Our aerial filming crews drive to a location, fly the same day, and often work alone. They need a folding camera quadcopter of the 800 mm class that travels in one case.

1. Volume: 600 a year.
2. Size class: 800 mm between opposite rotor axes.
3. Mass ready to fly, with battery and our standard camera: at most 4.5 kg.
4. Payload: 0.8 kg, counting the camera and everything that steadies it. Full thrust must be at least twice the weight with that payload.
5. Hover for 30 minutes with the standard camera, at 370 W on average.
6. Battery: our existing 22.2 V, 10 Ah packs with built-in cut-off, 62 x 45 x 210 mm, 1.3 kg, supplied with bare leads. Packs are changed without tools and can't be connected the wrong way round.
7. Standard camera: 59 mm wide, 41 high, 21 deep, 74 g with lens and antenna, 12 V. It stays level while the aircraft rolls 40° either way, and aims from 80° above the horizon to 120° below it. At most a tenth of the rotors' vibration in hover may reach it.
8. In flight, all landing gear sits higher than the camera within 5 seconds of the command.
9. On the ground, the camera and its antenna clear the floor by 80 mm in every position. A landing at three times the weight, with the standard camera, does no damage.
10. Case: 700 x 550 x 300 mm inside. Propellers, camera unit and lower landing gear may be taken off for it. The arms fold without tools and lock positively.
11. Use: outdoors, dry weather, up to 40 °C. It holds position and heading by satellite and compass.
12. The frame opens, and any motor can be changed, without soldering.

## Design

**Loads and energy**

1. **Load cases.** I design for 3.9 kg with the standard camera. Hover then needs 3.9 × 9.81 / 4 = 9.6 N a rotor. A 3 g landing puts 3.9 × 9.81 × 3 / 2 = 57 N on each of two skids, and 0.8 × 9.81 × 3 = 24 N on the payload mount.

2. **Propellers of 400 mm.** Ideal hover power is 4 × 9.6^1.5 / √(2 × 1.225 × 0.126) = 214 W, so 370 W allows an overall efficiency of 58%. At that efficiency 300 mm propellers would draw about 490 W, or 245 Wh in half an hour, and the pack holds 222 Wh. Neighbouring rotors are 566 mm apart, which leaves 166 mm between tips. The propellers are moulded in PA6-GF30. At 27 N, half the thrust acts about 139 mm outside the 16.5 x 4.2 mm root: roughly 50 MPa in bending.

3. **Direct-drive motors.** A geared motor could be smaller, but adds wear and noise. My estimates are 0.17 N m in hover and 0.49 at full thrust; the motor gives 0.25 continuously and 0.6 at peak. Two 4 x 11 x 4 bearings carry each shaft, and a clip takes the thrust.

**Getting 800 mm into the case**

4. **Arms that fold level.** Fixed arms need about 613 mm square, wider than the case. Arms folded downward would hang more than 300 mm below their pivots. So each arm swings between two centre plates, the rear ones by 45° and then the front ones by 110°.

5. **Arm tubes, 16 x 14 mm carbon.** Full thrust gives 27 N × 284 mm = 7.7 N m at the root's mouth; over a section modulus of 166 mm³ that is 46 MPa. A 12 x 10 tube would bend 2.5 times as much. The tubes are bought cut and drilled.

6. **A lock that doesn't rely on friction.** Frame posts stop the arm at both ends of its swing. There a thumb screw's 7 mm pilot passes the lower plate and enters the arm's root by 3.4 mm as a shear pin. Eleven turns free it, and it stays in the root.

7. **Centre plates, 2 mm phenolic laminate, 22 mm apart.** Laminate insulates and is routed in one set-up. The gap holds the arm roots and four speed controllers. Phenolic is less stiff than carbon laminate; I will test the frame for vibration, and if it fails, the plates must be thicker or of carbon.

**Legs that leave the picture**

8. **A linkage past dead centre.** A servo on the leg's hinge would face 57 N × 169 mm = 9.6 N m in a landing, and it stalls at 1.3. Instead an 11 mm crank and a 25.3 mm link hold the leg 20 mm from its hinge. With the leg down, the crank lies 5° past dead centre against a steel pin, so the landing bypasses the gears. The link carries 9.6 N m / 15.1 mm = 640 N, and a hardened 4 mm dowel joins the crank's two webs.

9. **Raising torque.** With all 0.13 kg of the leg taken at the skid, it weighs 0.36 N m at the hinge. The crank sees at most 0.55 of this, 0.20 N m, against 0.45 rated. A stroke of 150° at 50° a second takes 3 seconds.

10. **Landing moment into both plates.** About the mount it is 57 N × 166 mm = 9.5 N m. One plate alone would have to bend. A pillar over each retract turns the moment into about 395 N in each plate's own plane, 24 mm apart. The 16 x 14 strut sees 34 N × 234 mm = 7.9 N m at its holder, or 48 MPa.

**A steady camera**

11. **Two direct-drive gimbal motors.** Geared servos would show their backlash in the footage. The roll axis lies 6 mm beside the hanger's stem, where camera and pitch motor balance, so 0.03 N m is left for correcting. Pins stop both axes just outside -45 to 45° and -135 to 90°.

12. **Silicone dampers under two rails.** Four at an estimated 0.5 N/mm carry 0.216 kg: √(2000 / 0.216) / 2π = 15 Hz. The rotors hover at 64 Hz, so about 6% passes. The rails also let the gimbal slide to balance the aircraft.

**Power and leads**

13. **Unlike power plugs.** The red pin is 7 mm and the black 6 mm, each in its own shroud, and neither plug goes home in the other's socket. One board feeds four 60 A controllers, which draw about 20 A each at full thrust.

14. **Plugs at every joint of the frame.** XT30 plugs and keyed phase plugs let the plates part. The phase contacts snap in after the wires have passed the arm. A full turn of slack at each root allows folding. GPS and compass stand on a mast 121 mm above the upper plate, away from the currents.

**Making 600 a year**

- Laminate plates and cheeks: routed.
- Roots, pods, retract and gimbal brackets: milled 6061-T6, mostly flat outlines with cross threads drilled in a jig.
- Motor bells, hinge and link pins, crank bushes: turned.
- Propellers, T-joints, GPS shell, lenses: injection moulded, with draft.
- Canopy: ABS sheet formed over one tool.
- Feet, rail bushes and dampers: moulded rubber or silicone.
- Bought: tubes, stators, magnets, bearings, servos, controllers, radio, screws.

**Assembly and service**

1. Build motors, arms, retracts and legs aside.
2. Fit pivots, posts and controllers to the lower plate; lower the arms on; fit the locks and phase plugs.
3. Add battery bay, retracts and pillars.
4. Close with the upper plate, which already carries core board, mast, posts and battery sockets.
5. Plug in the leads; fit deck, flight controller and receiver.
6. Add legs, rails, gimbal, canopy, GPS head, propellers and battery.

A motor comes off with four screws from below, once the frame is open and its phase contacts are released. The pack lifts over a 7 mm stop and slides out aft.

**Check against the brief**

1. Volume: processes chosen for 600; not costed.
2. 800 mm: met, 2 × 400 mm.
3. Mass: 3.9 kg by design; to be weighed.
4. Thrust: 108 N estimated, against 44 N of weight with 0.8 kg; to be tested.
5. Hover: 370 W for half an hour uses 185 of 222 Wh; to be tested. Full payload shortens it to about 24 minutes.
6. Battery: met for changing without tools, by straps and plugs, and for polarity, by the unlike pins. The stops leave 211 mm for a 210 mm pack, so packs must be measured; their bare leads need plugs and a polarity check.
7. Camera angles: met, ±45° for 40°, and -135 to 90° for -120 to 80°. Vibration: to be tested.
8. Landing gear: met for height, nothing below 232 mm while camera and antenna stay below 207. The 3 seconds are to be tested.
9. Clearance: met, 95 mm at full roll for 80. Landing: to be tested. With full payload a skid takes 66 N.
10. Case: the airframe fits, 622 x 475 x 259 mm with rails, canopy and mast on. Room beside it for the loose propellers, camera unit and legs isn't shown; a packing plan must be drawn. Arms fold without tools.
11. Heat and position holding: to be tested. Motors have no seals, hence dry weather only.
12. No soldering: met, as leads between the plates and motor phases all have plugs.

A weak spot that stays open: the servo must stay powered to hold a raised leg. Without power the leg can sink and land unlocked, so each retract needs a spring that takes its crank past dead centre.

Two more I can't accept:

- There is no stop button, only disarming by radio or pulling the red plug. If the radio fails, that puts a hand near turning rotors, so the flight controller must be set to stop the motors itself after two seconds on the ground without a signal, and never in the air: there it first lowers the legs and lands. A test must show both.
- Nylon propellers flex, so their fatigue needs a test. A broken blade can hit someone or bring the aircraft down, so the test must also set the hours after which propellers are replaced. Six run on a caged stand at 40 °C, swinging between hover and full thrust, until one cracks or 500 hours have passed; a fifth of the hours reached is the limit.

Neither test has been run, and both hold up the release.

design.py (build123d, millimetres) builds the pieces and their assembly, and ends with product, the parts list, where each made piece names the folder of its shop programs. Its other words: bodies: what moves as one, the first standing still; joins: how the copies of a body hold; joints: a tree, each at 0 in the pose drawn; stops: copies that meet at the end of a range; loops: pins that close a linkage; cables: drawn only; order: each copy with the way it comes from, and how far; show: about six seconds of the product at work; yearly: how many are made in a year; spec: the ratings, loads, sizes and flows of such a product; drives: what moves each axis; tools: tool points with their payload; balances: it walks, flies, swims or balances. Part 1 of 4:

FILE: design.py
"""Folding 800 mm carbon camera quadcopter with retracting legs and a two-axis gimbal. The nose points to -y."""
import functools
import math
from bisect import bisect

from build123d import *


# Screws
M2_CLEAR, M25_CLEAR, M3_CLEAR, M25_SUNK, LEAD_IN = 2.4, 2.9, 3.4, 5.2, 0.3
SLIT, RUBBER_GRIP, BEARING_GRIP, SLIP_FIT, GLUE_PLAY = 1.2, 0.5, 0.012, 0.1, 0.06
M3_CLOSE = 3 + SLIP_FIT  # for a screw that locates its piece

# Centre frame
ARM_Z, PLATE_T, PLATE_GAP = 304, 2, 22
LOWER_Z, UPPER_Z = ARM_Z - PLATE_GAP / 2 - PLATE_T, ARM_Z + PLATE_GAP / 2
FLOOR_Z, TOP_Z = LOWER_Z + PLATE_T, UPPER_Z + PLATE_T
PLATE_HALF, PLATE_CORNER = 97, 67
SCALLOP, SCALLOP_D = (53, -99), 17
TONGUE = [(40, PLATE_HALF), (32, 115)]  # the upper plate's tail, for the battery sockets
CENTRE_OPENING, ARM_LEAD_R = 54, 69  # ways for the leads
SERVO_WAY, GIMBAL_WAY, WAY_D = (66, 24), (56, -21), 14  # every plug passes its grommet
VENTS = [(0, -62, 36, 34), (0, 56, 30, 22)]  # x, y, width, length

# Arms: heading, way of folding and angle folded; front right, rear right, rear left, front left
ARMS = [(-45, 1, 110), (45, 1, 45), (135, -1, 45), (225, -1, 110)]
MOTOR_R, TUBE_D, TUBE_WALL = 400, 16, 1
TUBE_FROM, TUBE_L = 83, 337
FOLD_R, FOLD_Y, FOLD_PIN_D, LOCK_ARM = 86, 13, 6, 20
LOCK_THREAD, LOCK_PITCH, LOCK_PILOT_D, LOCK_PILOT_L, LOCK_CONE, LOCK_RELIEF, LOCK_L, KNOB_D, KNOB_H = 4, 0.7, 7, 6, 1.5, 1.5, 22, 12, 7
LOCK_SEAT, LOCK_WASHER, LOCK_INSERT = 5, (7.4, 12, 0.5), (6, 10)
POST_D, SPREAD_STOP_X, FOLDED_STOP_X, STOP_PLAY = 5, 25, 9, 0.05  # the frame posts stop each arm over its lock's seats
ROOT_H, ROOT_BACK, ROOT_FRONT, ROOT_MOUTH = PLATE_GAP - 0.2, -6, 30, 13
ROOT_SIDE, ROOT_NOSE, TUBE_SCREW_X, TUBE_SCREW_L = FOLD_Y + 6, -TUBE_D / 2 - 3, 13, 12
ROOT_FLANGE, ROOT_SCREWS, ROOT_CBORE, ROOT_CBORE_D = (14, -18), [(-1, -13), (8, -13)], 4, 6
POD_D, POD_TOP, POD_PLATE, POD_BOTTOM, POD_GAP, POD_LUG_W = 46, 17, 3.5, -13.5, 31, 24
POD_SCREW, POD_NOTCH, POD_FILLET, POD_CHAMFER = (-18.7, -10.8), (6, -8.3), 4, 4
POD_SHOULDER, POD_PLAY, POD_LEAD_IN, POD_DOWEL = TUBE_FROM + TUBE_L - MOTOR_R, 0.05, 19.4, (3, 8)
POD_DOWEL_X, POD_SLEEVE_Z = POD_SHOULDER - POD_DOWEL[0] / 2, 5.5
LAMP_LEAD_Y = 4
LENS_D, LENS_FLANGE, LENS_DOME, LENS_SPIGOT, LAMP_D, LAMP_T = 18, 1.5, 2.5, 2.8, 11.8, 1

# Lift motor: four M3 below, where a driver passes the arm's tube; a 4 mm pilot and two M3 12 apart above
MOTOR_SCREWS, PROP_HOLES, PROP_HOLE_D, SHAFT_D = (11, 23), 12, 3.2, 4
MOTOR_PILOT_D, MOTOR_PILOT_L, BASE_D, BASE_T, BASE_BOSS_D, BASE_BOSS_T = 14, 1.5, 44, 2, 34, 4.5
WIRE_R, WIRE_HOLE = 12, 6
STATOR_D, STATOR_BORE, STATOR_Z, STATOR_H, STATOR_TEETH, POLES, AIR_GAP = 40, 15, 6.3, 6, 24, 22, 0.4
TOOTH_W, COIL_GAP = 2, 0.3
BEARING, BEARING_TOP, SHIM_T = (4, 11, 4), 14, 0.5
RING_D, RING_BORE, RING_Z, RING_H = 46, 44, 3, 13.5
BELL_Z, SEAT_Z, SEAT_D = BEARING_TOP + SHIM_T, 21, 19
BELL_WINDOWS, WINDOW_R, SPOKE_W = 5, (12, 20), 5
SHAFT_Z, SHAFT_L, CLIP_T, CLIP_GROOVE = -4, 28.5, 0.6, 3.2
SHAFT_GRIP = 0.03  # press fit of each motor's shaft in its bell or can

# Propeller, turning anticlockwise. Rows: radius, leading edge y and z, trailing edge y and z, thickness, camber
HUB_D, HUB_H, BLADE_EDGE, ROOT_EDGE, CAP_T = 20, 4.5, 0.9, 3, 1.5
BLADE_ROOT = [(5, 7.5, 2.25, -7.5, 2.25, 4.2, 0), (11, 8, 2.25, -8.5, 2.25, 4.2, 0), (20, 9, 2.7, -17, -2.5, 3.8, 1), (29, 11, 3.5, -35, -16, 3, 3)]
BLADE = [BLADE_ROOT[-1], (42, 14, 5.5, -28, -11.5, 2.9, 3), (60, 11, 3.5, -23, -8, 2.7, 2.4), (90, 9, 2.2, -18, -5, 2.4, 1.8), (130, 7, 1.5, -15, -3, 2.1, 1.3),
         (165, 5, 1.1, -13, -1.7, 1.8, 1), (185, 3.5, 0.9, -11, -1, 1.6, 0.7), (195, 1.5, 0.6, -9, -0.7, 1.4, 0.4), (200, -2.5, 0.1, -6.5, -0.4, 1.1, 0.1)]
PROP_TURNS = [43, -36, 31, -32]

# Canopy. Rows: y, half width, crown height, fullness, inner and outer edge of the rib, swell under the rib, half width of the hump
RIM_Z, CANOPY_WALL, SKIRT = 317.5, 1.1, 8
CANOPY_ROWS = [
    (-139, 33, -5, 3.5, 13, 31, 0, 0),
    (-136, 36, 13, 3.2, 14, 30, 0, 0),
    (-130, 46, 21, 2.6, 17, 36, 0, -16),
    (-119, 61, 29, 2.4, 21, 43, 1, -8),
    (-103, 75, 38, 2.3, 27, 51, 2, 5),
    (-85, 88, 46, 2.2, 32, 58, 3, 17),
    (-65, 98, 52, 2.1, 35, 63, 4, 25),
    (-43, 105, 57, 2.05, 36, 65, 5, 29),
    (-20, 108, 61, 1.95, 36, 66, 7, 30),
    (4, 108, 63, 1.9, 35, 65, 9, 30),
    (28, 106, 63, 1.85, 33, 63, 10, 27),
    (52, 101, 61, 1.8, 31, 60, 9, 23),
    (74, 95, 53, 1.8, 28, 54, 7, 16),
    (94, 82, 44, 2.0, 24, 47, 4, 4),
    (110, 64, 33, 2.3, 20, 40, 2, -8),
    (120, 46, 22, 2.6, 17, 35, 0, 0),
    (126, 36, 12, 3.2, 14, 30, 0, 0),
    (129, 33, -5, 3.5, 13, 31, 0, 0),
]
RIB_H, RIB_FLANK, SWELL_HALF, HUMP_H = 2.5, 2.5, 24, 2.5
BAND_H, BAND_DRAFT, BAND_SHOULDER, BAND_END_X, NOSE_Y, NOSE_HALF = 6, 0.3, (8, 5), 33, -137, 13  # the upright band round the rim, and the flat between the ribs at the nose
FIN, KEEL = ((0, -17, 54.5), 14, 53, 7), ((0, -36, 60.7), 6, 30, 13)  # centre, radius, half length, tilt
# Panels with sharp edges: height or depth, spread of the flanks in degrees round the canopy, and rows of y, inner and outer x
PLINTH = 1.5, 2.5, [(y, -half, half) for y, half in ((-73, 2), (-66, 8), (-52, 12), (-30, 14), (-8, 14), (15, 13), (35, 9), (45, 2))]
EYE = -1.5, 4, [(-108, 55, 57), (-98, 59, 65), (-86, 65, 73), (-71, 74, 81), (-56, 83, 87), (-43, 90, 91)]
BROW = 1.5, 4, [(-60, 70, 71), (-48, 75, 78), (-30, 83, 87), (-5, 91, 94), (15, 93, 94)]
CANOPY_POSTS = [(side * x, y) for x, y in ((43, -82), (35, 91)) for side in (1, -1)]
CANOPY_POST_D, CANOPY_POST_L, POST_THREAD, DIMPLE_D = 6, 45, 9, 6
MAST_AT, MAST_D, MAST_L, MAST_HOLE, MAST_HOLE_X = (52.5, 13), 6, 118, 13, 3  # the GPS plug passes the canopy's hole beside the mast
FOOT_D, FOOT_FLANGE, FOOT_WALL, FOOT_H, FOOT_FLOOR, FOOT_SCREW_Y, FOOT_CROSS_Z = 18, 4, 1.7, 17, 3, 6.5, 10
GPS_D, GPS_SOCKET, GPS_WALL, GPS_RIM, GPS_CROWN, GPS_LEAD_X = 50, 8, 1.5, 8, 7, 9
GPS_BOARD, GPS_LEDGE, GPS_KEY = (38, 1.2), 5, (2, 17.5)
GPS_JACK, GPS_PLUG, GPS_PLUG_NOSE = (4.3, 10.8, 4.1), (4.2, 8.8, 3), (2.8, 8.6, 3)  # JST GH, six poles

# Electronics
CORE_SIZE, CORE_T, CORE_LIFT, DECK_LIFT = (84, 122), 1.6, 5, 16
CORE_HOLES = [(x, y) for y in (-55, 46) for x in (26, -26)]
CORE_Z = TOP_Z + CORE_LIFT
DECK_Z = CORE_Z + CORE_T + DECK_LIFT
PAD_T, PAD_SIZE, PAD_CORNER = 2, (24, 36), 3
ESC_SIZE, ESC_R, ESC_LEAD_R = (46, 24, 10), 37, 20
PHASE_PLUG, PHASE_NOSE, PHASE_Z, PLUG_GRIP = (16, 6, 9), (14, 4.4, 5), 3.8, 0.04
XT30, XT30_NOSE, XT30_PLUG_H, XT30_PITCH, XT30_HOLE = (10.2, 5.2, 4), (8.8, 3.8, 6), 13, 5, 1.8  # standard XT30 pair
CONTROLLER, CONTROLLER_Y, RECEIVER, RECEIVER_Y = (40, 55, 16), -15, (26, 38, 12), 37
SOCKET_BLOCK, SOCKET_Y, SOCKET_X, SOCKET_D, SOCKET_SCREW_X, SOCKET_SEAT = (60, 12, 22), 108, 20, 10, 9, 10.2
SOCKET_L, SOCKET_PITCH, SOCKET_NUT = 18, 0.75, (13, 3)
RED_PIN, BLACK_PIN, BULLET_WALL, SHROUD_L, GRIP_L, GRIP_TAPER = 7, 6, 2.5, 14, 20, 8
PLUG_X, PLUG_H, SUPPLY_PAD, SUPPLY_HOLE = 37, 6, (8, 55), 4.2
ESC_PLUG_Y, LAMP_PLUG_Y, POWER_PLUG_Y, SERVO_PLUG_Y, GIMBAL_PLUG_Y, GPS_PLUG_Y, CONTROLLER_PLUG_Y = 54, 42, 32.5, 21, -21, -4, -56  # sockets of the core board

# Battery, hangers and rails
BATTERY, BATTERY_Y, TRAY_Z = (62, 210, 45), 21, 234
BATTERY_PAD_T = 3
BATTERY_Z = TRAY_Z + PLATE_T + BATTERY_PAD_T
STRAP_Y, STRAP_W, STRAP_T, STRAP_SLOT, STRAP_EAR, BATTERY_PAD = 45, 20, 1.5, (3.5, 23), (7, 30), (58, 206)
PACK_STOP, PACK_STOP_SCREW_X, PACK_PLAY = (36, 8, 7), 12, 0.5
HANGER_Y, HANGER_T, HANGER_X, HANGER_W, HANGER_KNEE, HANGER_SCREWS, TRAY_SCREW_X = 86, 6, 33, 6, 12, (36, 42), 26
RAIL_X, RAIL_Z, RAIL_D, RAIL_FRONT, RAIL_L = 53, 231, 10, -206, 305
BUSH_D, EYE_D, HANGER_THREAD, LEDGE_T = 13, 19, 8, 5
RAIL_CAP_D, RAIL_CAP_T, INSERT_L = 11, 3, 10
CLAMP_T, CLAMP_D, CLAMP_LUG, CLAMP_SCREW_X = 7, 15, (17, 10), 12
CLAMP_YS, SPARE_CLAMP_Y = (-118, -96), -168

# Retracts and legs, for the right side: x outward, z up
HINGE, CRANK_AT, SPACER_AT = (66, 240), (87, 259), (64.5, 262)
LEG_ANGLE, LINK_PIN_S, CRANK_L, LINK_L, CRANK_SWING = 36.5, 20, 11, 25.3, 150
CHEEK_Y, CHEEK_PIN_D, CHEEK_HOLE = 10.3, 5, 3.2
BLOCK_X, BLOCK_H, BLOCK_HOLE, BLOCK_SIDE_SCREWS, BLOCK_TOP_SCREWS = (48, 90), 12, 10, (52.5, 85.5), (20, 13)
PILLAR_X, PILLAR_L, PILLAR_FLANGE, PILLAR_WEB, PILLAR_SPIGOT, PILLAR_THREAD = sum(BLOCK_X) / 2, 28, 4, 6, 5, 9
WEB_Y, WEB_T, WEB_W, CRANK_HUB_D, CRANK_PIN_D, CRANK_BUSH_D, CRANK_FLANGE_T = 2.1, 6.5, 10, 9, 4, 11, 1.5
DRIVE_HUB_L, IDLER_HUB_L, LINK_T = 12, 10.5, 3.8
SERVO, SERVO_SHAFT_X, SERVO_HOLES, SERVO_TAB, SERVO_STANDOFF = (40, 20, 38), 10, (48, 10), (8, 2.5), 12  # standard servo, holes 48 x 10
SPLINE_TEETH, SPLINE_D, SPLINE_ROOT, SPLINE_GRIP = 25, 5.9, 5.4, 0.02  # standard 25-tooth servo spline
HOLDER_W, HOLDER_HEAD, HOLDER_NECK_S, HOLDER_END_S, STRUT_FROM = 20, 12, 30, 50, 32
HOLDER_SLOT, HOLDER_EAR, EAR_D, EAR_W, HINGE_BUSH, LINK_PIN_L = (8, 28), (13, 43), 8, 10, (7, 8), 16
SOCKET_CORNER, PIN_CBORE_D, SAW_D, SAW_AT = 5, 5, 50, (20, -55)
SKID_D, SKID_L, SKID_FOOT_D, SKID_FOOT_L, SKID_FOOT_END, COLLAR_L, COLLAR_Y = 12, 340, 23, 32, 5, 14, 37
TEE_L, TEE_D, TEE_SOCKET_D, TEE_H, TEE_FLOOR, TEE_EAR, TEE_CROSS_Z, TEE_SLIT_L = 60, 17, 20, 39, 8, (13, 34), 15, 18
STRUT_L, TEE_BOSS = 243, (7, 21.5)
TEE_FLOOR_R, TEE_CROTCH_R, TEE_KNEE_R = 1, 1.2, 10  # inside corners are rounded with half their wall
STRUT_Z = TEE_FLOOR + TEE_FLOOR_R  # the strut ends above the socket's round corner, and stands on its plug
STRUT_PLUG_D, HEAD_PLUG_L, HEAD_PLUG_BORE, STRUT_SCREW_S = TUBE_D - 2 * (TUBE_WALL + SLIP_FIT), 24, 6, 41
LEG_L = (HINGE[1] - SKID_FOOT_D / 2) / math.cos(math.radians(LEG_ANGLE))
STRUT_SCREW_Z = LEG_L - STRUT_Z - STRUT_SCREW_S
LINK_FOOT = Vector(HINGE) + Vector(0, -LINK_PIN_S).rotate(Axis.Z, LEG_ANGLE)
REACH = LINK_FOOT - Vector(CRANK_AT)
OVER_CENTRE = math.degrees(math.acos((REACH.length ** 2 + CRANK_L ** 2 - LINK_L ** 2) / (2 * REACH.length * CRANK_L)))
CRANK_WAY = REACH.normalized().rotate(Axis.Z, -OVER_CENTRE)
CRANK_PIN_AT = Vector(CRANK_AT) + CRANK_WAY * CRANK_L
STOP_AT = Vector(CRANK_AT) + CRANK_WAY * 8 + CRANK_WAY.rotate(Axis.Z, -90) * (WEB_W + CHEEK_PIN_D) / 2
CHEEK_PINS = [HINGE, (STOP_AT.X, STOP_AT.Y), SPACER_AT]
SERVO_SCREWS = [(CRANK_AT[0] - SERVO_SHAFT_X + a * SERVO_HOLES[0] / 2, CRANK_AT[1] + b * SERVO_HOLES[1] / 2) for a in (-1, 1) for b in (-1, 1)]

# Gimbal
PITCH_Y, GIMBAL_Z, DAMPED_Y, DAMPER_GRID = -111, 151, -104, (42, 50)
ROLL_X = 6  # the roll axis lies beside the hanger's stem, where camera and pitch motor balance
MOUNT_Z, DAMPER_H, DAMPER_D, DAMPER_NECK, DAMPER_LIP = RAIL_Z - CLAMP_LUG[1] / 2 - PLATE_T, 12, 13, 7, 10
DAMPED_Z = MOUNT_Z - DAMPER_H
DAMPER_BALL_H, DAMPER_WALL, DAMPER_BORE, DAMPER_SEAT_T, DAMPER_LIP_T = 11, 0.8, 4.6, 1, 1.5
CUP_D, CUP_BORE, CUP_H, BOSS_H, BOSS_D = 17, 13, 6.5, 1.5, 5
GIMBAL_PLUG_H, GIMBAL_INLET_Y, GIMBAL_OUTLETS = 1.5, -3, {"roll": -12.5, "sensor": -4.5, "camera": 3, "pitch": 10}  # sockets of the gimbal board
GIMBAL_BOARD, GIMBAL_BOARD_T, GIMBAL_BOARD_GRID, COVER_LIFT, COVER_T = (52, 32), 1, (45, 25), 4, 0.8
BRACKET_T, BRACKET_PAD_D, ROLL_FACE_Y, PITCH_FACE_X, STEM_W, STEM_SCREW_X = 5, 26, -65.5, 31, 8, 5.5
BEAM_Y, BEAM_T, BEAM_H, BEAM_HUB_L = -80.5, 4, 12, 8
SMALL_PCD, SMALL_PILOT_D, SMALL_PILOT_L, SMALL_BASE_D, SMALL_BASE_T, CAN_D, CAN_BORE, CAN_Z, CAN_TOP = 17, 10, 1, 28, 3.5, 25, 23.4, 4, 16
SMALL_BASE_CHAMFER = 0.3  # on both edges of the flange
SMALL_STATOR_D, SMALL_STATOR_BORE, SMALL_STATOR_Z, SMALL_STATOR_H, SMALL_TEETH, SMALL_POLES = 19.4, 9, 5.5, 5.5, 12, 14
SMALL_TOOTH_W, SMALL_AIR_GAP, SMALL_YOKE, SMALL_LEAD_IN = 1.6, 0.25, 1, 0.4
SMALL_BEARING, SMALL_BEARING_TOP, SMALL_SHAFT_OUT, SMALL_GROOVE, SHAFT_FLAT = (3, 7, 3), 12.5, 15, 2.3, (8, 0.4)
CAMERA, CAMERA_RIGHT, CAMERA_LENS = (59, 21, 41), PITCH_FACE_X - 18, (PITCH_FACE_X - 34, 2)
CRADLE_SIDE_T, CRADLE_BACK_T, CRADLE_H, CRADLE_HUB = 3, 2.5, 24, (10, 8)
STRAP_X, CAMERA_BAND_W, CAMERA_BAND_T, BAND_SCREW_Z, BAND_PLAY = CAMERA_RIGHT - 31, 6, 1.5, 23.5, 0.2
CAMERA_PAD, CAMERA_PAD_CORNER, CAMERA_PAD_GAP = (36, CAMERA_BAND_W), 2, 1.4  # the foam is squeezed by 30%
CRADLE_SET_X, BEAM_SET_Y, STEM_THREAD, BAND_THREAD, LEAD_GROOVE = CAMERA_RIGHT + 7, 4, 7, 5.5, (3, 2, 7.5)
SENSOR, SENSOR_X = (18, 14, 3), CAMERA_RIGHT - 13
STOP_PIN, STOP_PIN_HOLE, STOP_PIN_R, STOP_LUG_W, ROLL_STOPS, PITCH_STOPS = (2, 12), 2.05, 10.2, 3, (90, 270), (62, 163)  # about 2 degrees outside each range

UP, DOWN = (Align.CENTER, Align.CENTER, Align.MIN), (Align.CENTER, Align.CENTER, Align.MAX)


def outline(points, radius=0, plane=Plane.XY):
    """A closed outline through points, with rounded corners."""
    with BuildSketch(plane) as sketch:
        with BuildLine():
            Polyline(*points, close=True)
        make_face()
        if radius:
            fillet(sketch.vertices(), radius)
    return sketch.sketch


def half_section(points):
    """The (radius, z) section of a round piece."""
    return outline(points, plane=Plane.XZ)


def mirrored(points):
    """An outline's right half, and its mirror image."""
    return [*points, *((-x, y) for x, y in reversed(points))]


def on_arm(arm, x, y):
    """A place in plan, x out along an arm and y toward the side to which it folds."""
    heading, hand, _ = arm
    place = Vector(x, hand * y).rotate(Axis.Z, heading)
    return place.X, place.Y


def about_pin(arm, x, y, turn):
    """A place of an arm, measured from its fold pin, when it is folded by turn."""
    place = Vector(x, y).rotate(Axis.Z, turn)
    return on_arm(arm, FOLD_R + place.X, FOLD_Y + place.Y)


def lock_place(arm, turn):
    """Where an arm's thumb screw stands when it is folded by turn."""
    return about_pin(arm, LOCK_ARM, 0, turn)


def stop_pins(angles):
    """The places of stop pins about a gimbal motor's axis."""
    return [(STOP_PIN_R * math.cos(math.radians(angle)), STOP_PIN_R * math.sin(math.radians(angle))) for angle in angles]


FOLD_PINS = [on_arm(arm, FOLD_R, FOLD_Y) for arm in ARMS]
FRAME_POSTS = [*(about_pin(arm, SPREAD_STOP_X, ROOT_NOSE - FOLD_Y - POST_D / 2 - STOP_PLAY, 0) for arm in ARMS),
               *(about_pin(arm, FOLDED_STOP_X, ROOT_SIDE - FOLD_Y + POST_D / 2 + STOP_PLAY, arm[2]) for arm in ARMS)]
CORNERS = [tuple(math.copysign(1, v) for v in on_arm(arm, 1, 0)) for arm in ARMS]  # of the core board, toward each arm
SOCKET_SCREWS = [(side * SOCKET_SCREW_X, SOCKET_Y) for side in (1, -1)]
FOOT_SCREWS = [(MAST_AT[0], MAST_AT[1] + end * FOOT_SCREW_Y) for end in (1, -1)]
FRAME_SCREWS = FOLD_PINS + FRAME_POSTS
PILLAR_SCREWS = [(side * PILLAR_X + a * BLOCK_TOP_SCREWS[0] / 2, 0) for side in (1, -1) for a in (1, -1)]
RETRACT_SCREWS = [(x, b * BLOCK_TOP_SCREWS[1] / 2) for x, _ in PILLAR_SCREWS for b in (1, -1)]
HANGERS = [(side, end * HANGER_Y) for end in (-1, 1) for side in (1, -1)]
HANGER_HOLES = [(side * x, y) for side, y in HANGERS for x in HANGER_SCREWS]
TRAY_HOLES = [(side * TRAY_SCREW_X, y) for side, y in HANGERS]
STRAP_YS = [BATTERY_Y + end * STRAP_Y for end in (-1, 1)]
PACK_STOP_YS = [BATTERY_Y + end * (BATTERY[1] / 2 + PACK_PLAY + PACK_STOP[1] / 2) for end in (-1, 1)]
PACK_STOP_HOLES = [(side * PACK_STOP_SCREW_X, y) for y in PACK_STOP_YS for side in (1, -1)]
LEAD_WAYS = [SERVO_WAY, (-SERVO_WAY[0], -SERVO_WAY[1]), GIMBAL_WAY]
MOUNT_HOLES = [(side * (RAIL_X - CLAMP_SCREW_X), y - DAMPED_Y) for y in CLAMP_YS for side in (1, -1)]
STEM_HOLES = [(side * STEM_SCREW_X, ROLL_FACE_Y - BRACKET_T / 2 - DAMPED_Y) for side in (1, -1)]


# ---------------------------------------------------------------- centre frame

def plate_outline(tail=()):
    """The eight-sided outline of both centre plates, scalloped beside the front arms."""
    with BuildSketch() as sketch:
        add(outline(mirrored([(PLATE_CORNER, -PLATE_HALF), (PLATE_HALF, -PLATE_CORNER), (PLATE_HALF, PLATE_CORNER), (PLATE_CORNER, PLATE_HALF), *tail]), 6))
        with Locations(*mirrored([SCALLOP])):
            SlotCenterToCenter(16, SCALLOP_D, rotation=90, mode=Mode.SUBTRACT)
        with Locations(*LEAD_WAYS):
            Circle(WAY_D / 2, mode=Mode.SUBTRACT)
        for x, y, width, length in VENTS:
            with Locations((x, y)):
                RectangleRounded(width, length, 6, mode=Mode.SUBTRACT)
    return sketch.sketch


def make_lower_plate():
    with BuildPart() as part:
        extrude(plate_outline(), PLATE_T)
        with BuildSketch():  # arc slots of the arm locks, with a seat for the pilot at each end
            for arm in ARMS:
                SlotArc(Edge.make_three_point_arc(*(lock_place(arm, arm[2] * f) for f in (0, 0.5, 1))), LOCK_THREAD + 0.4)
                with Locations(lock_place(arm, 0), lock_place(arm, arm[2])):
                    Circle((LOCK_PILOT_D + SLIP_FIT) / 2)
        extrude(amount=PLATE_T, mode=Mode.SUBTRACT)
        with GridLocations(2 * PILLAR_X, 0, 2, 1):
            Hole(BLOCK_HOLE / 2)
        with Locations(*FRAME_SCREWS):  # these set the fold pins and stop posts to the seats of the locks
            Hole(M3_CLOSE / 2)
        with Locations(*RETRACT_SCREWS, *HANGER_HOLES):
            Hole(M3_CLEAR / 2)
    return part.part


def make_upper_plate():
    with BuildPart() as part:
        extrude(plate_outline(TONGUE), PLATE_T)
        Hole(CENTRE_OPENING / 2)
        with PolarLocations(ARM_LEAD_R, 4, 45):
            Hole(WAY_D / 2)
        with Locations(*FRAME_SCREWS, *PILLAR_SCREWS, *SOCKET_SCREWS, *CORE_HOLES, *CANOPY_POSTS):
            Hole(M3_CLEAR / 2)
        with Locations(*FOOT_SCREWS):
            Hole(M25_CLEAR / 2)
    return part.part


def tapped_pin(d, length, thread=3):
    """The section of a pin that is tapped through, with chamfered ends."""
    r = d / 2
    return half_section([(thread / 2, 0), (r - LEAD_IN, 0), (r, LEAD_IN), (r, length - LEAD_IN), (r - LEAD_IN, length), (thread / 2, length)])


def make_fold_pin():
    with BuildPart() as part:
        revolve(tapped_pin(FOLD_PIN_D - 0.04, PLATE_GAP), Axis.Z)
    return part.part


def make_thumb_screw():
    """Its coned pilot draws the arm over the seat, and passes the lower plate into the root as a shear pin, so the thread only clamps."""
    r, pilot, thread, neck, tip = KNOB_D / 2, LOCK_PILOT_D / 2, LOCK_THREAD / 2, LOCK_PILOT_L + LOCK_CONE, LOCK_L
    with BuildPart() as part:
        revolve(half_section([(0, -KNOB_H), (r - 0.5, -KNOB_H), (r, 0.5 - KNOB_H), (r, -0.5), (r - 0.5, 0), (pilot, 0), (pilot, LOCK_PILOT_L), (thread, neck),
                              (thread - 0.5, neck), (thread - 0.5, neck + LOCK_RELIEF), (thread, neck + LOCK_RELIEF), (thread, tip - 0.5), (thread - 0.5, tip), (0, tip)]), Axis.Z)
    return part.part


def make_socket_block():
    with BuildPart() as part:
        Box(*SOCKET_BLOCK)
        with Locations(Plane.XZ.offset(-SOCKET_BLOCK[1] / 2).rotated((0, 0, 180))), GridLocations(2 * SOCKET_X, 0, 2, 1):
            CounterSinkHole(SOCKET_SEAT / 2, SOCKET_SEAT / 2 + LEAD_IN, counter_sink_angle=90)
        with GridLocations(2 * SOCKET_SCREW_X, 0, 2, 1):
            Hole(1.5)
    return part.part


def make_deck():
    (x, front), (_, rear) = CORE_HOLES[0], CORE_HOLES[2]
    with BuildPart() as part:
        extrude(outline(mirrored([(x - 7, front + 7), (x - 7, front - 4), (x + 4, front - 4), (x + 4, rear + 12)]), 3), PLATE_T)
        with Locations(*CORE_HOLES):
            Hole(M3_CLEAR / 2)
    return part.part


def make_core_board():
    with BuildPart() as part:
        with BuildSketch():
            RectangleRounded(*CORE_SIZE, 4)
        extrude(amount=CORE_T)
        with Locations(*CORE_HOLES):
            Hole(1.6)
        with Locations(*mirrored([SUPPLY_PAD])):
            Hole(SUPPLY_HOLE / 2)
        with GridLocations(2 * PLUG_X, 2 * POWER_PLUG_Y, 2, 2), GridLocations(0, XT30_PITCH, 1, 2):
            Hole(XT30_HOLE / 2)
    return part.part


def make_foam_pad(size=PAD_SIZE, thickness=PAD_T, corner=PAD_CORNER):
    with BuildPart() as part:
        with BuildSketch():
            RectangleRounded(*size, corner)
        extrude(amount=thickness)
    return part.part


def make_battery_pad():
    return make_foam_pad(BATTERY_PAD, BATTERY_PAD_T)


def make_battery_tray():
    """Each strap stays threaded through the slots of two ears."""
    half, (ear, ear_l) = BATTERY[0] / 2, STRAP_EAR
    front, rear = PACK_STOP_YS[0] - PACK_STOP[1] / 2, PACK_STOP_YS[1] + PACK_STOP[1] / 2
    ears = [corner for y in STRAP_YS for corner in ((half, y - ear_l / 2), (half + ear, y - ear_l / 2), (half + ear, y + ear_l / 2), (half, y + ear_l / 2))]
    with BuildPart() as part:
        with BuildSketch():
            add(outline(mirrored([(half, front), *ears, (half, rear)]), 3))
            with Locations((0, BATTERY_Y)):
                with GridLocations(24, 50, 2, 4):
                    RectangleRounded(16, 40, 5, mode=Mode.SUBTRACT)
                with GridLocations(BATTERY[0] + STRAP_SLOT[0], 2 * STRAP_Y, 2, 2):
                    RectangleRounded(*STRAP_SLOT, 1.5, mode=Mode.SUBTRACT)
        extrude(amount=PLATE_T)
        with Locations(*PACK_STOP_HOLES):
            Hole(M3_CLEAR / 2)
        with Locations((0, 0, PLATE_T)), Locations(*TRAY_HOLES):  # flush under the pad, so that no head can press into the pack
            CounterSinkHole(M25_CLEAR / 2, M25_SUNK / 2, counter_sink_angle=90)
    return part.part


def make_battery_stop():
    """One at each end sets the pack, and so the centre of gravity; the pack is lifted over the rear one."""
    with BuildPart() as part:
        Box(*PACK_STOP, align=UP)
        with GridLocations(2 * PACK_STOP_SCREW_X, 0, 2, 1):
            Hole(1.5)
    return part.part


def make_rail_hanger():
    """About the rail's axis: x outward, y up. It carries the battery tray on its ledge."""
    inner, top, ledge = HANGER_X - RAIL_X, LOWER_Z - RAIL_Z, TRAY_Z - RAIL_Z
    outer, tip = inner + HANGER_W, TRAY_SCREW_X - 4 - RAIL_X
    with BuildPart() as part:
        with BuildSketch():
            add(outline([(inner, top), (inner, ledge), (tip, ledge), (tip, ledge - LEDGE_T), (inner, ledge - LEDGE_T), (-5, -4), (0, 6), (outer, HANGER_KNEE), (outer, top - 14), (outer + 6, top - 9), (outer + 6, top)]))
            Circle(EYE_D / 2)
        extrude(amount=HANGER_T / 2, both=True)
        with Locations((0, 0, HANGER_T / 2)):
            CounterSinkHole(BUSH_D / 2, BUSH_D / 2 + LEAD_IN, counter_sink_angle=90)
        with Locations(*(Plane((x - RAIL_X, top, 0), z_dir=(0, 1, 0)) for x in HANGER_SCREWS)):
            Cylinder(1.5, HANGER_THREAD, align=DOWN, mode=Mode.SUBTRACT)
        with Locations(Plane((TRAY_SCREW_X - RAIL_X, ledge, 0), z_dir=(0, 1, 0))):
            Cylinder(1.25, LEDGE_T, align=DOWN, mode=Mode.SUBTRACT)
    return part.part


def make_rail_bush():
    bore, r, lip, half = (RAIL_D - RUBBER_GRIP) / 2, BUSH_D / 2, BUSH_D / 2 + 1.2, HANGER_T / 2
    with BuildPart() as part:
        revolve(half_section([(bore, -half - 1.5), (lip, -half - 1.5), (lip, -half), (r, -half), (r, half), (lip, half), (lip, half + 1.5), (bore, half + 1.5)]), Axis.Z)
    return part.part


def tube(d, length, wall=TUBE_WALL):
    return half_section([(d / 2 - wall, 0), (d / 2, 0), (d / 2, length), (d / 2 - wall, length)])


def make_rail():
    with BuildPart() as part:
        revolve(tube(RAIL_D, RAIL_L), Axis.Z)
    return part.part


def make_rail_insert():
    with BuildPart() as part:
        revolve(tapped_pin(RAIL_D - 2 * TUBE_WALL - 2 * SLIP_FIT, INSERT_L), Axis.Z)
    return part.part


def make_rail_cap():
    r = RAIL_CAP_D / 2
    with BuildPart() as part:
        revolve(half_section([(M3_CLEAR / 2, 0), (r, 0), (r, RAIL_CAP_T - 1), (r - 1, RAIL_CAP_T), (M3_CLEAR / 2, RAIL_CAP_T)]), Axis.Z)
    return part.part


def make_rail_clamp():
    """A slit collar with a lug toward the middle and a tie eye outside."""
    reach, height = CLAMP_LUG
    with BuildPart() as part:
        with BuildSketch():
            with Locations((9.5, 0)):
                RectangleRounded(9, 14, 3.5)
                RectangleRounded(6, 11, 2, mode=Mode.SUBTRACT)
            Circle(CLAMP_D / 2)
            with Locations((-reach / 2, 0)):
                RectangleRounded(reach, height, 1)
                Rectangle(reach, SLIT, mode=Mode.SUBTRACT)
        extrude(amount=CLAMP_T / 2, both=True)
        with Locations((0, 0, CLAMP_T / 2)):
            CounterSinkHole(RAIL_D / 2, RAIL_D / 2 + LEAD_IN, counter_sink_angle=90)
        with Locations(Plane((-CLAMP_SCREW_X, 0, 0), z_dir=(0, 1, 0))):
            Cylinder(1.5, height, align=UP, mode=Mode.SUBTRACT)
            Cylinder(M3_CLEAR / 2, height, align=DOWN, mode=Mode.SUBTRACT)
    return part.part


# ---------------------------------------------------------------- arms

def make_arm_root():
    """About the tube's axis, at the fold pin. Turned over, it serves the left arms."""
    with BuildPart() as part:
        extrude(outline([(ROOT_BACK, ROOT_FLANGE[1]), ROOT_FLANGE, (ROOT_FLANGE[0], ROOT_NOSE), (ROOT_FRONT, ROOT_NOSE), (ROOT_FRONT, ROOT_SIDE - 7), (ROOT_FRONT - 5, ROOT_SIDE), (ROOT_BACK, ROOT_SIDE)], 3.2),
                ROOT_H / 2, both=True, dir=(0, 0, 1))
        with Locations(Plane.YZ.offset(ROOT_FRONT)):
            CounterSinkHole(TUBE_D / 2, TUBE_D / 2 + 0.5, ROOT_FRONT + FOLD_R - TUBE_FROM, 90)
        with Locations(Plane.YZ):
            Hole(ROOT_MOUTH / 2)
        with Locations((0, FOLD_Y, ROOT_H / 2), Location((0, FOLD_Y, -ROOT_H / 2), (180, 0, 0))):
            CounterSinkHole(FOLD_PIN_D / 2, FOLD_PIN_D / 2 + LEAD_IN, counter_sink_angle=90)
        with Locations((LOCK_ARM, FOLD_Y, ROOT_H / 2), Location((LOCK_ARM, FOLD_Y, -ROOT_H / 2), (180, 0, 0))):
            CounterBoreHole(LOCK_INSERT[0] / 2, (LOCK_PILOT_D + SLIP_FIT) / 2, LOCK_SEAT)
        with Locations(Plane((TUBE_SCREW_X, 0, 0), z_dir=(0, 1, 0))):
            Cylinder(1.5, ROOT_SIDE, align=UP, mode=Mode.SUBTRACT)
        with Locations(*((x, y, ROOT_H / 2) for x, y in ROOT_SCREWS)):
            CounterBoreHole(M3_CLEAR / 2, ROOT_CBORE_D / 2, ROOT_CBORE, ROOT_H / 2)
            Hole(1.5)
        Box(100, 30, SLIT, align=(Align.CENTER, Align.MAX, Align.CENTER), mode=Mode.SUBTRACT)
    return part.part


def make_arm_tube():
    """With y up. The root's screw in the cross hole and the pod's dowel in the notch keep the motor upright."""
    with BuildPart() as part:
        revolve(tube(TUBE_D, TUBE_L), Axis.Z)
        with Locations(Plane((0, 0, MOTOR_R - WIRE_R - TUBE_FROM), z_dir=(0, 1, 0))):
            Cylinder(WIRE_HOLE / 2, TUBE_D, align=UP, mode=Mode.SUBTRACT)
        with Locations(Plane.YZ.shift_origin((0, 0, FOLD_R + TUBE_SCREW_X - TUBE_FROM))):
            Hole((3 + SLIP_FIT) / 2)
        with BuildSketch(Plane.XZ), Locations((0, TUBE_L)):
            SlotCenterToCenter(POD_DOWEL[0] + 0.4, POD_DOWEL[0] + POD_PLAY, rotation=90)
        extrude(amount=TUBE_D, mode=Mode.SUBTRACT)
    return part.part


def make_motor_pod():
    """About the tube's axis, under the motor: a round plate on two lugs. The slit inner one clamps the tube; the outer one has its shoulder, a dowel and the lamp."""
    under, half = POD_TOP - POD_PLATE, POD_LUG_W / 2
    with BuildPart() as part:
        with Locations((0, 0, POD_BOTTOM)):
            Cylinder(POD_D / 2, POD_TOP - POD_BOTTOM, align=UP)
        with BuildSketch(Plane.YZ) as flanks:
            add(outline(mirrored([(half - POD_CHAMFER, POD_BOTTOM), (half, POD_BOTTOM + POD_CHAMFER), (half, under), (POD_D, under), (POD_D, POD_TOP)])))
            fillet([v for v in flanks.vertices() if abs(v.X) < POD_D / 2 and v.Y > 0], POD_FILLET)
        extrude(amount=POD_D, both=True, mode=Mode.INTERSECT)
        extrude(outline(mirrored([(POD_GAP / 2, -POD_D), (POD_GAP / 2, under)]), 3, Plane.XZ), POD_D, both=True, mode=Mode.SUBTRACT)
        with Locations(Plane((-POD_D / 2, 0, 0), z_dir=(-1, 0, 0))):
            CounterSinkHole((TUBE_D + POD_PLAY) / 2, POD_LEAD_IN / 2, POD_D / 2 + POD_SHOULDER, 90)
            Hole(TUBE_D / 2 - TUBE_WALL)
        with Locations((POD_DOWEL_X, 0)):
            Cylinder(POD_DOWEL[0] / 2 - 0.01, POD_D, align=DOWN, mode=Mode.SUBTRACT)
        Hole(MOTOR_PILOT_D / 2 + 0.05)
        with Locations((0, 0, POD_TOP)):
            with GridLocations(*MOTOR_SCREWS, 2, 2):
                Hole(M3_CLEAR / 2, POD_PLATE + 1)
            with Locations((-WIRE_R, 0)):
                Hole(WIRE_HOLE / 2, POD_PLATE + 3)
        Box(POD_D, SLIT, POD_D, align=(Align.MAX, Align.CENTER, Align.MAX), mode=Mode.SUBTRACT)
        with Locations((0, *POD_NOTCH)):
            Box(POD_D, POD_D, POD_D, align=(Align.MAX, Align.MIN, Align.MAX), mode=Mode.SUBTRACT)
        with Locations(Plane((POD_SCREW[0], 0, POD_SCREW[1]), z_dir=(0, 1, 0))):
            Cylinder(M25_CLEAR / 2, POD_D, align=UP, mode=Mode.SUBTRACT)
            Cylinder(1.25, POD_D, align=DOWN, mode=Mode.SUBTRACT)
    return part.part


def make_lamp_lens():
    r, spigot, seat = LENS_D / 2, TUBE_D / 2 - TUBE_WALL - 0.05, LAMP_D / 2
    with BuildPart() as part:
        with BuildSketch(Plane.XZ):
            with BuildLine():
                Polyline((r - 0.03, LENS_FLANGE), (r, 0), (spigot, 0), (spigot - 0.1, -LENS_SPIGOT), (seat + 0.05, -LENS_SPIGOT), (seat + 0.03, LAMP_T - LENS_SPIGOT), (seat - 0.5, LAMP_T - LENS_SPIGOT), (seat - 0.6, 1))
                TangentArc((0, LENS_FLANGE + LENS_DOME - 1.6), (seat - 0.6, 1), tangent=(1, 0))
                Line((0, LENS_FLANGE + LENS_DOME - 1.6), (0, LENS_FLANGE + LENS_DOME))
                TangentArc((0, LENS_FLANGE + LENS_DOME), (r - 0.03, LENS_FLANGE), tangent=(1, 0))
            make_face()
        revolve(axis=Axis.Z)
    return part.part


def make_lamp_board():
    with BuildPart() as part:
        Cylinder(LAMP_D / 2, LAMP_T, align=UP)
    return part.part


# ---------------------------------------------------------------- motors and propellers

def motor_base_section(bearing, top, pilot_d, pilot_l, steps, lead_in=0.2):
    """A base with a pilot below, steps (diameter, height) above, and a bearing seat at each end of its tube."""
    seat, width, waist = (bearing[1] - BEARING_GRIP) / 2, bearing[2], bearing[1] / 2 - 0.7
    points, z = [(seat + 0.2, -pilot_l), (pilot_d / 2 - LEAD_IN, -pilot_l), (pilot_d / 2, LEAD_IN - pilot_l), (pilot_d / 2, 0)], 0
    for d, height in steps:
        points += [(d / 2, z), (d / 2, height)]
        z = height
    r = points.pop()[0]
    return half_section(points + [(r, top - lead_in), (r - lead_in, top), (seat + 0.2, top), (seat, top - 0.2), (seat, top - width), (waist, top - width), (waist, width - pilot_l), (seat, width - pilot_l), (seat, 0.2 - pilot_l)])


def make_motor_base():
    with BuildPart() as part:
        revolve(motor_base_section(BEARING, BEARING_TOP, MOTOR_PILOT_D, MOTOR_PILOT_L, [(BASE_D, BASE_T), (BASE_BOSS_D, BASE_BOSS_T), (STATOR_BORE + 1.4, STATOR_Z), (STATOR_BORE - 0.04, BEARING_TOP)]), Axis.Z)
        with GridLocations(*MOTOR_SCREWS, 2, 2):
            Hole(1.5)
        with PolarLocations(WIRE_R, 2):
            Hole(WIRE_HOLE / 2)
    return part.part


def make_motor_bell():
    r, spigot, shoulder, bore = RING_D / 2, (RING_BORE - GLUE_PLAY) / 2, RING_Z + RING_H, (SHAFT_D - SHAFT_GRIP) / 2
    with BuildPart() as part:
        revolve(half_section([(bore, BELL_Z), (spigot - 0.2, BELL_Z), (spigot, BELL_Z + 0.2), (spigot, shoulder), (r, shoulder), (r, shoulder + 1), (SEAT_D / 2 + 1.5, SEAT_Z - 1.5),
                              (SEAT_D / 2, SEAT_Z - 1.5), (SEAT_D / 2, SEAT_Z), (bore, SEAT_Z)]), Axis.Z)
        with BuildSketch() as windows:
            Circle(WINDOW_R[1])
            Circle(WINDOW_R[0], mode=Mode.SUBTRACT)
            with PolarLocations(r / 2, BELL_WINDOWS):
                Rectangle(r, SPOKE_W, mode=Mode.SUBTRACT)
            fillet(windows.vertices(), 2.2)
        extrude(amount=SEAT_Z, mode=Mode.SUBTRACT)
        with GridLocations(PROP_HOLES, 0, 2, 1):
            Hole(1.5)
    return part.part


def make_flux_ring():
    with BuildPart() as part:
        revolve(tube(RING_D, RING_H, (RING_D - RING_BORE) / 2), Axis.Z)
    return part.part


def shaft_section(d, low, high, groove_d, groove_top):
    r, groove_low = d / 2, groove_top - CLIP_T - 0.05
    return half_section([(0, low), (r - LEAD_IN, low), (r, low + LEAD_IN), (r, groove_low), (groove_d / 2, groove_low), (groove_d / 2, groove_top), (r, groove_top), (r, high - LEAD_IN), (r - LEAD_IN, high), (0, high)])


def make_motor_shaft():
    with BuildPart() as part:
        revolve(shaft_section(SHAFT_D, SHAFT_Z, SHAFT_Z + SHAFT_L, CLIP_GROOVE, -MOTOR_PILOT_L - SHIM_T), Axis.Z)
    return part.part


def blade_skin(row, hand, side):
    """Points from leading to trailing edge on the upper (1) or lower (-1) skin, or on the camber line (0). hand is 1 for a blade that turns anticlockwise."""
    x, lead_y, lead_z, trail_y, trail_z, thick, camber = row
    edge = BLADE_EDGE + (ROOT_EDGE - BLADE_EDGE) * ramp((BLADE[0][0] - x) / (BLADE[0][0] - BLADE_ROOT[1][0]))  # the root is full to its edges for strength
    return [Vector(x, hand * (lead_y + (trail_y - lead_y) * s), lead_z + (trail_z - lead_z) * s + camber * 4 * s * (1 - s) + side * (edge + (thick - edge) * math.sin(math.pi * s ** 0.75)) / 2) for s in (k / 6 for k in range(7))]


def smooth(points):
    return Edge.make_spline(points, parameters=list(range(len(points))))


def blade_section(row, hand):
    upper, lower = blade_skin(row, hand, 1), blade_skin(row, hand, -1)[::-1]
    return Face(Wire([smooth(upper), Edge.make_line(upper[-1], lower[0]), smooth(lower), Edge.make_line(lower[-1], upper[0])]))


def hub_section():
    return half_section([(0, 0), (HUB_D / 2 - 0.2, 0), (HUB_D / 2, HUB_H / 2), (HUB_D / 2 - 0.2, HUB_H), (0, HUB_H)])


def blade_rows():
    """The blade's rows at close steps, closer toward the tip."""
    start, tip = BLADE[0][0], BLADE[-1][0]
    return [between(BLADE, start + (tip - start) * (0.5 - math.cos(math.pi * (0.12 + 0.88 * k / 20)) / 2 - 0.035) / 0.965) if k else BLADE[0] for k in range(21)]


@functools.cache
def propeller_blank(hand):
    """Hub and both blades as they leave the mould."""
    with BuildPart() as blade:
        loft([blade_section(row, hand) for row in BLADE_ROOT], ruled=True)
        loft([blade_section(row, hand) for row in blade_rows()])
    with BuildPart() as part:
        revolve(hub_section(), Axis.Z)
        with PolarLocations(0, 2):
            add(blade.part)
    return part.part


def make_propeller_ccw(hand=1):
    with BuildPart() as part:
        add(propeller_blank(hand))
        Hole(SHAFT_D / 2 + 0.05, 2 * HUB_H)
        with GridLocations(PROP_HOLES, 0, 2, 1):
            Hole(PROP_HOLE_D / 2, 2 * HUB_H)
    return part.part


def make_propeller_cw():
    return make_propeller_ccw(-1)


def make_propeller_cap():
    with BuildPart() as part:
        with BuildSketch():
            Ellipse(HUB_D / 2, 6.5)
            with GridLocations(PROP_HOLES / 2, 0, 3, 1):
                Circle(PROP_HOLE_D / 2, mode=Mode.SUBTRACT)
        extrude(amount=CAP_T)
    return part.part


# ---------------------------------------------------------------- canopy and GPS

def between(rows, t):
    """The row at t, on smooth curves through the given rows."""
    k = min(max(bisect([row[0] for row in rows], t) - 1, 0), len(rows) - 2)
    def slope(j, i):
        p, q = ((rows[n + 1][i] - rows[n][i]) / (rows[n + 1][0] - rows[n][0]) for n in (max(j - 1, 0), min(j, len(rows) - 2)))
        return 2 * p * q / (p + q) if p * q > 0 else 0
    h = rows[k + 1][0] - rows[k][0]
    s = (t - rows[k][0]) / h
    return [(1 + 2 * s) * (1 - s) ** 2 * a + s * (1 - s) ** 2 * h * slope(k, i) + s * s * (3 - 2 * s) * b + s * s * (s - 1) * h * slope(k + 1, i) for i, (a, b) in enumerate(zip(rows[k], rows[k + 1]))]


def ramp(t):
    """A soft step from 0 to 1."""
    t = min(max(t, 0), 1)
    return t * t * (3 - 2 * t)


@functools.cache
def canopy_row(station):
    """The row at a station, which counts the rows from the nose."""
    return between([(k, *row) for k, row in enumerate(CANOPY_ROWS)], station)[1:]


def canopy_point(station, angle):
    """The skin without its ribs; the angle runs from 0 on the crown to 90 below the rim."""
    y, half, crown, full, inner, outer, swell, hump = canopy_row(station)
    sin, cos = abs(math.sin(math.radians(angle))), abs(math.cos(math.radians(angle)))
    r = (sin ** full + cos ** full) ** (-1 / full)
    x, z = half * r * sin, (crown + SKIRT) * r * cos - SKIRT
    rise = swell * ramp((SWELL_HALF - abs(x - (inner + outer) / 2)) / (SWELL_HALF - 4)) + HUMP_H * ramp((hump - x) / 8)
    z += rise * ramp(z / 15)
    return Vector(math.copysign(x, angle), y, z)


def canopy_angle(station, x):
    _, half, _, full, *_ = canopy_row(station)
    return math.degrees(math.atan2(x / half, (1 - abs(x / half) ** full) ** (1 / full)))


def canopy_strip(station, x0, x1, count, lift, spread=0):
    """Points across the skin from x0 to x1, or on to the rim, lifted off it."""
    points, first, last = [], canopy_angle(station, x0) - spread, canopy_angle(station, x1) + spread if x1 else 89
    for angle in (first + (last - first) * k / count for k in range(count + 1)):
        normal = (canopy_point(station, angle + 1) - canopy_point(station, angle - 1)).cross(canopy_point(station + 0.1, angle) - canopy_point(station - 0.1, angle))
        points.append(canopy_point(station, angle) + normal.normalized() * lift)
    return points

def canopy_section(station, wall):
    """The outline across the canopy at a station, or that of the room inside its wall: side, rib, crown, rib, side."""
    _, _, _, _, inner, outer, _, _ = canopy_row(station)
    def strip(x0, x1, count, lift=0):
        points = canopy_strip(station, x0, x1, count, lift - wall)
        return [Vector(p.X, points[0].Y, p.Z) for p in points] if station in (0, len(CANOPY_ROWS) - 1) else points
    def flipped(points):
        return [Vector(-p.X, p.Y, p.Z) for p in reversed(points)]
    shift = 0.4 * wall
    crown, rib, side = strip(0, inner + shift, 8), strip(inner + RIB_FLANK + shift, outer - RIB_FLANK - shift, 5, RIB_H), strip(outer - shift, None, 16)
    strips = [flipped(side), flipped(rib), flipped(crown[1:]) + crown, rib, side]
    return Wire([edge for points, following in zip(strips, strips[1:] + strips[:1]) for edge in (smooth(points), Edge.make_line(points[-1], following[0]))])


def canopy_panel(panel, wall):
    """A slab that follows the skin, with sloping flanks: it is added for a raised panel, and taken away for a sunk one."""
    height, spread, rows = panel
    inset, sections = math.copysign(wall, height), []
    start, end = rows[0][0] + inset, rows[-1][0] - inset
    for k in range(11):
        y, x0, x1 = between(rows, start + (end - start) * (1 - math.cos(math.pi * k / 10)) / 2)
        station = between([(row[0], n) for n, row in enumerate(CANOPY_ROWS)], y)[1]
        full = 0.3 + 0.7 * math.sin(math.pi * k / 10)  # it runs out toward its ends
        face = canopy_strip(station, x0, x1, 4, full * height - wall, -0.15 * inset)
        back = canopy_strip(station, x0, x1, 4, -0.7 * height - wall, spread * (full + 0.7) / 1.7 - 0.15 * inset)
        face, back = ([Vector(p.X, y, p.Z) for p in points] if k in (0, 10) else points for points in (face, back[::-1]))
        sections.append(Wire([smooth(face), Edge.make_line(face[-1], back[0]), smooth(back), Edge.make_line(back[-1], face[0])]))
    return Solid.make_loft(sections)


def canopy_band(wall):
    """The upright band round the rim, with a shoulder that runs into the skin."""
    nose, tail = CANOPY_ROWS[0][0], CANOPY_ROWS[-1][0]
    side = [(BAND_END_X, nose + 1.5), *((half + 0.5, y) for y, half, *_ in CANOPY_ROWS[2:-2]), (BAND_END_X, tail - 1.5)]
    rim = Edge.make_spline([Vector(p) for p in [(0, nose - 0.5), *side, (0, tail + 0.5), *mirrored(side)[len(side):]]], periodic=True)
    def ring(inset, z):
        return Wire([Edge.make_spline([rim @ (k / 48) + (rim % (k / 48)).rotate(Axis.Z, 90) * inset + (0, 0, z) for k in range(48)], periodic=True, parameters=list(range(49)))])
    thin, top = 0.75 * wall, BAND_H - 0.45 * wall  # the sheet is drawn thinner here
    return Solid.make_loft([ring(thin - 3 * wall * BAND_DRAFT / BAND_H, -3 * wall), ring(thin + BAND_DRAFT, top), ring(thin + BAND_SHOULDER[0], top + BAND_SHOULDER[1])], ruled=True)


@functools.cache
def canopy_body(wall=0):
    """The canopy's solid shape, or the room inside its wall: band, nose flat, eyes and brows, the fin on its plinth, and a flat-bottomed dimple over each post."""
    eye, brow = canopy_panel(EYE, wall), canopy_panel(BROW, wall)
    with BuildPart() as part:
        add(Solid.make_loft([canopy_section(k / 3, wall) for k in range(3 * len(CANOPY_ROWS) - 2)]))
        split(bisect_by=Plane.XY.offset(-3 * wall))
        add(canopy_band(wall))
        extrude(outline(mirrored([(NOSE_HALF + 0.4 * wall + 7, NOSE_Y + wall - 7), (NOSE_HALF + 0.4 * wall, NOSE_Y + wall)]), plane=Plane.XY.offset(-SKIRT)), 40, dir=(0, 0.05, 1), mode=Mode.SUBTRACT)
        add([canopy_panel(PLINTH, wall), brow, brow.mirror(Plane.YZ)])
        add([eye, eye.mirror(Plane.YZ)], mode=Mode.SUBTRACT)
        for centre, r, half, tilt in (FIN, KEEL):
            plane = Plane(centre, x_dir=Vector(0, 1, 0).rotate(Axis.X, tilt), z_dir=(1, 0, 0))
            with BuildSketch(plane):
                Ellipse(half - wall, r - wall)
                split(bisect_by=Plane.XZ)
            revolve(axis=Axis(plane.origin, plane.x_dir))
        with Locations(*((x, y, TOP_Z + CANOPY_POST_L + CANOPY_WALL - RIM_Z - wall) for x, y in CANOPY_POSTS)):
            Cone(DIMPLE_D / 2 + 0.5 * wall, DIMPLE_D / 2 + 0.5 * wall + 8, 12, align=UP, mode=Mode.SUBTRACT)
    return part.part


def make_canopy():
    with BuildPart() as part:
        add(canopy_body())
        add(canopy_body(CANOPY_WALL), mode=Mode.SUBTRACT)
        with Locations(*CANOPY_POSTS):
            Hole(M25_CLEAR / 2, 100)
        with Locations((MAST_AT[0] + MAST_HOLE_X, MAST_AT[1])):
            Hole(MAST_HOLE / 2, 100)
    return part.part


def make_canopy_post():
    r = CANOPY_POST_D / 2
    with BuildPart() as part:
        revolve(half_section([(1.5, 0), (r - LEAD_IN, 0), (r, LEAD_IN), (r, CANOPY_POST_L - LEAD_IN), (r - LEAD_IN, CANOPY_POST_L), (1.25, CANOPY_POST_L), (1.25, CANOPY_POST_L - POST_THREAD), (0, CANOPY_POST_L - POST_THREAD), (0, POST_THREAD), (1.5, POST_THREAD)]), Axis.Z)
    return part.part


def make_mast_foot():
    """Two screws into its flange, and a cross screw at each end of the mast, keep the compass facing the nose."""
    bore = (MAST_D + SLIP_FIT) / 2
    with BuildPart() as part:
        revolve(half_section([(0, 0), (FOOT_D / 2, 0), (FOOT_D / 2, FOOT_FLANGE), (bore + FOOT_WALL, FOOT_FLANGE), (bore + FOOT_WALL, FOOT_H), (bore, FOOT_H), (bore, FOOT_FLOOR), (0, FOOT_FLOOR)]), Axis.Z)
        with GridLocations(0, 2 * FOOT_SCREW_Y, 1, 2):
            Hole(1.25)
        with Locations(Plane.XZ.shift_origin((0, 0, FOOT_CROSS_Z))):
            Cylinder(1 + SLIP_FIT / 2, MAST_D, align=UP, mode=Mode.SUBTRACT)
    return part.part


def make_mast():
    with BuildPart() as part:
        Cylinder(MAST_D / 2, MAST_L, align=UP)
        with Locations(*(Plane.XZ.shift_origin((0, 0, z)) for z in (FOOT_CROSS_Z - FOOT_FLOOR, MAST_L - GPS_SOCKET / 2))):
            Hole(1)
    return part.part


def gps_shell_section():
    """About the mast's top: a socket that flares into a dish."""
    r, bore = GPS_D / 2, MAST_D / 2 + 0.05
    return half_section([(0, 0), (bore, 0), (bore + 0.1, -GPS_SOCKET), (bore + 1.5, -GPS_SOCKET), (bore + 1.7, -2), (8, 1.5), (r - 4, 3.5), (r - 0.8, 5.5), (r - 0.02, GPS_RIM - 1), (r, GPS_RIM),
                         (r - GPS_WALL, GPS_RIM), (r - GPS_WALL - 0.5, 6.5), (r - 4.5, GPS_LEDGE), (r - 8, GPS_LEDGE), (r - 8.5, 4.4), (7, 3), (4, GPS_WALL), (0, GPS_WALL)])


def gps_shell_blank():
    """The dish, with the key that turns the compass to the nose."""
    with BuildPart() as part:
        revolve(gps_shell_section(), Axis.Z)
        with Locations((0, -GPS_KEY[1], GPS_LEDGE)):
            Box(GPS_KEY[0], GPS_KEY[0], GPS_BOARD[1], align=(Align.CENTER, Align.MAX, Align.MIN))
    return part.part


def gps_window():
    """The opening for the module's socket."""
    with BuildPart() as part, Locations((GPS_LEAD_X, 0, GPS_LEDGE)):
        Box(GPS_JACK[0] + 0.4, GPS_JACK[1] + 0.4, GPS_SOCKET, align=DOWN)
    return part.part


def make_gps_shell():
    with BuildPart() as part:
        add(gps_shell_blank())
        add(gps_window(), mode=Mode.SUBTRACT)
        with Locations(Plane.XZ.shift_origin((0, 0, -GPS_SOCKET / 2))):
            Cylinder(1 + SLIP_FIT / 2, MAST_D, align=UP, mode=Mode.SUBTRACT)
    return part.part


def make_gps_lid():
    r, lip = GPS_D / 2, GPS_D / 2 - GPS_WALL - 0.1
    with BuildPart() as part:
        with BuildSketch(Plane.XZ):
            with BuildLine():
                Polyline((r - 0.02, 1), (r, 0), (lip, 0), (lip - 0.4, -1), (lip - 1.3, -1), (lip - 1.4, 1))
                Spline((lip - 1.4, 1), (r - 8, GPS_CROWN - GPS_WALL - 1.5), (0, GPS_CROWN - GPS_WALL), tangents=[(-0.6, 1), (-1, 0)])
                Line((0, GPS_CROWN - GPS_WALL), (0, GPS_CROWN))
                Spline((0, GPS_CROWN), (r - 7, GPS_CROWN - 1.5), (r - 0.02, 1), tangents=[(1, 0), (0.3, -1)])
            make_face()
        revolve(axis=Axis.Z)
    return part.part


# ---------------------------------------------------------------- retracts and legs

def make_retract_base():
    """The block between the cheeks, hung under the lower plate; z = 0 is its top."""
    with BuildPart() as part:
        with Locations((PILLAR_X - HINGE[0], 0)):
            Box(BLOCK_X[1] - BLOCK_X[0], 2 * CHEEK_Y, BLOCK_H, align=DOWN)
            Hole(BLOCK_HOLE / 2)
            with GridLocations(*BLOCK_TOP_SCREWS, 2, 2):
                Hole(1.5)
        with Locations(*(Plane.XZ.shift_origin((x - HINGE[0], 0, -BLOCK_H / 2)) for x in BLOCK_SIDE_SCREWS)):
            Hole(1.5)
    return part.part


def make_leg_pillar():
    """Stands between the plates over a retract. Its spigot passes the lower plate into the base."""
    with BuildPart() as part:
        Box(PILLAR_L, 2 * CHEEK_Y, PILLAR_FLANGE, align=UP)
        Box(PILLAR_L, PILLAR_WEB, PLATE_GAP, align=UP)
        Cylinder((BLOCK_HOLE - SLIP_FIT) / 2, PILLAR_SPIGOT, align=DOWN)
        chamfer(part.edges().sort_by(Axis.Z)[0], LEAD_IN)
        with GridLocations(*BLOCK_TOP_SCREWS, 2, 2):
            Hole(M3_CLEAR / 2)
        with Locations((0, 0, PLATE_GAP)), GridLocations(BLOCK_TOP_SCREWS[0], 0, 2, 1):
            Hole(1.5, PILLAR_THREAD)
    return part.part


def from_hinge(*places):
    """Places in a cheek, whose origin is the leg's hinge."""
    return [(x - HINGE[0], z - HINGE[1]) for x, z in places]


CHEEK_SCREWS = CHEEK_PINS + [(x, LOWER_Z - BLOCK_H / 2) for x in BLOCK_SIDE_SCREWS]


def cheek_outline(outer_edge):
    with BuildSketch() as sketch:
        add(outline(from_hinge((BLOCK_X[0], LOWER_Z), (BLOCK_X[0], 248), (58, 243), (61, 233), (72, 232), *outer_edge, (BLOCK_X[1] + 2, LOWER_Z)), 3))
        with Locations(*from_hinge((70, 272))):
            SlotOverall(22, 7, mode=Mode.SUBTRACT)
        with Locations(*from_hinge((73.5, 262))):
            Circle(3, mode=Mode.SUBTRACT)
        with Locations(*from_hinge(CRANK_AT)):
            Circle(CRANK_BUSH_D / 2, mode=Mode.SUBTRACT)
        with Locations(*from_hinge(*CHEEK_SCREWS)):
            Circle(CHEEK_HOLE / 2, mode=Mode.SUBTRACT)
    return sketch.sketch
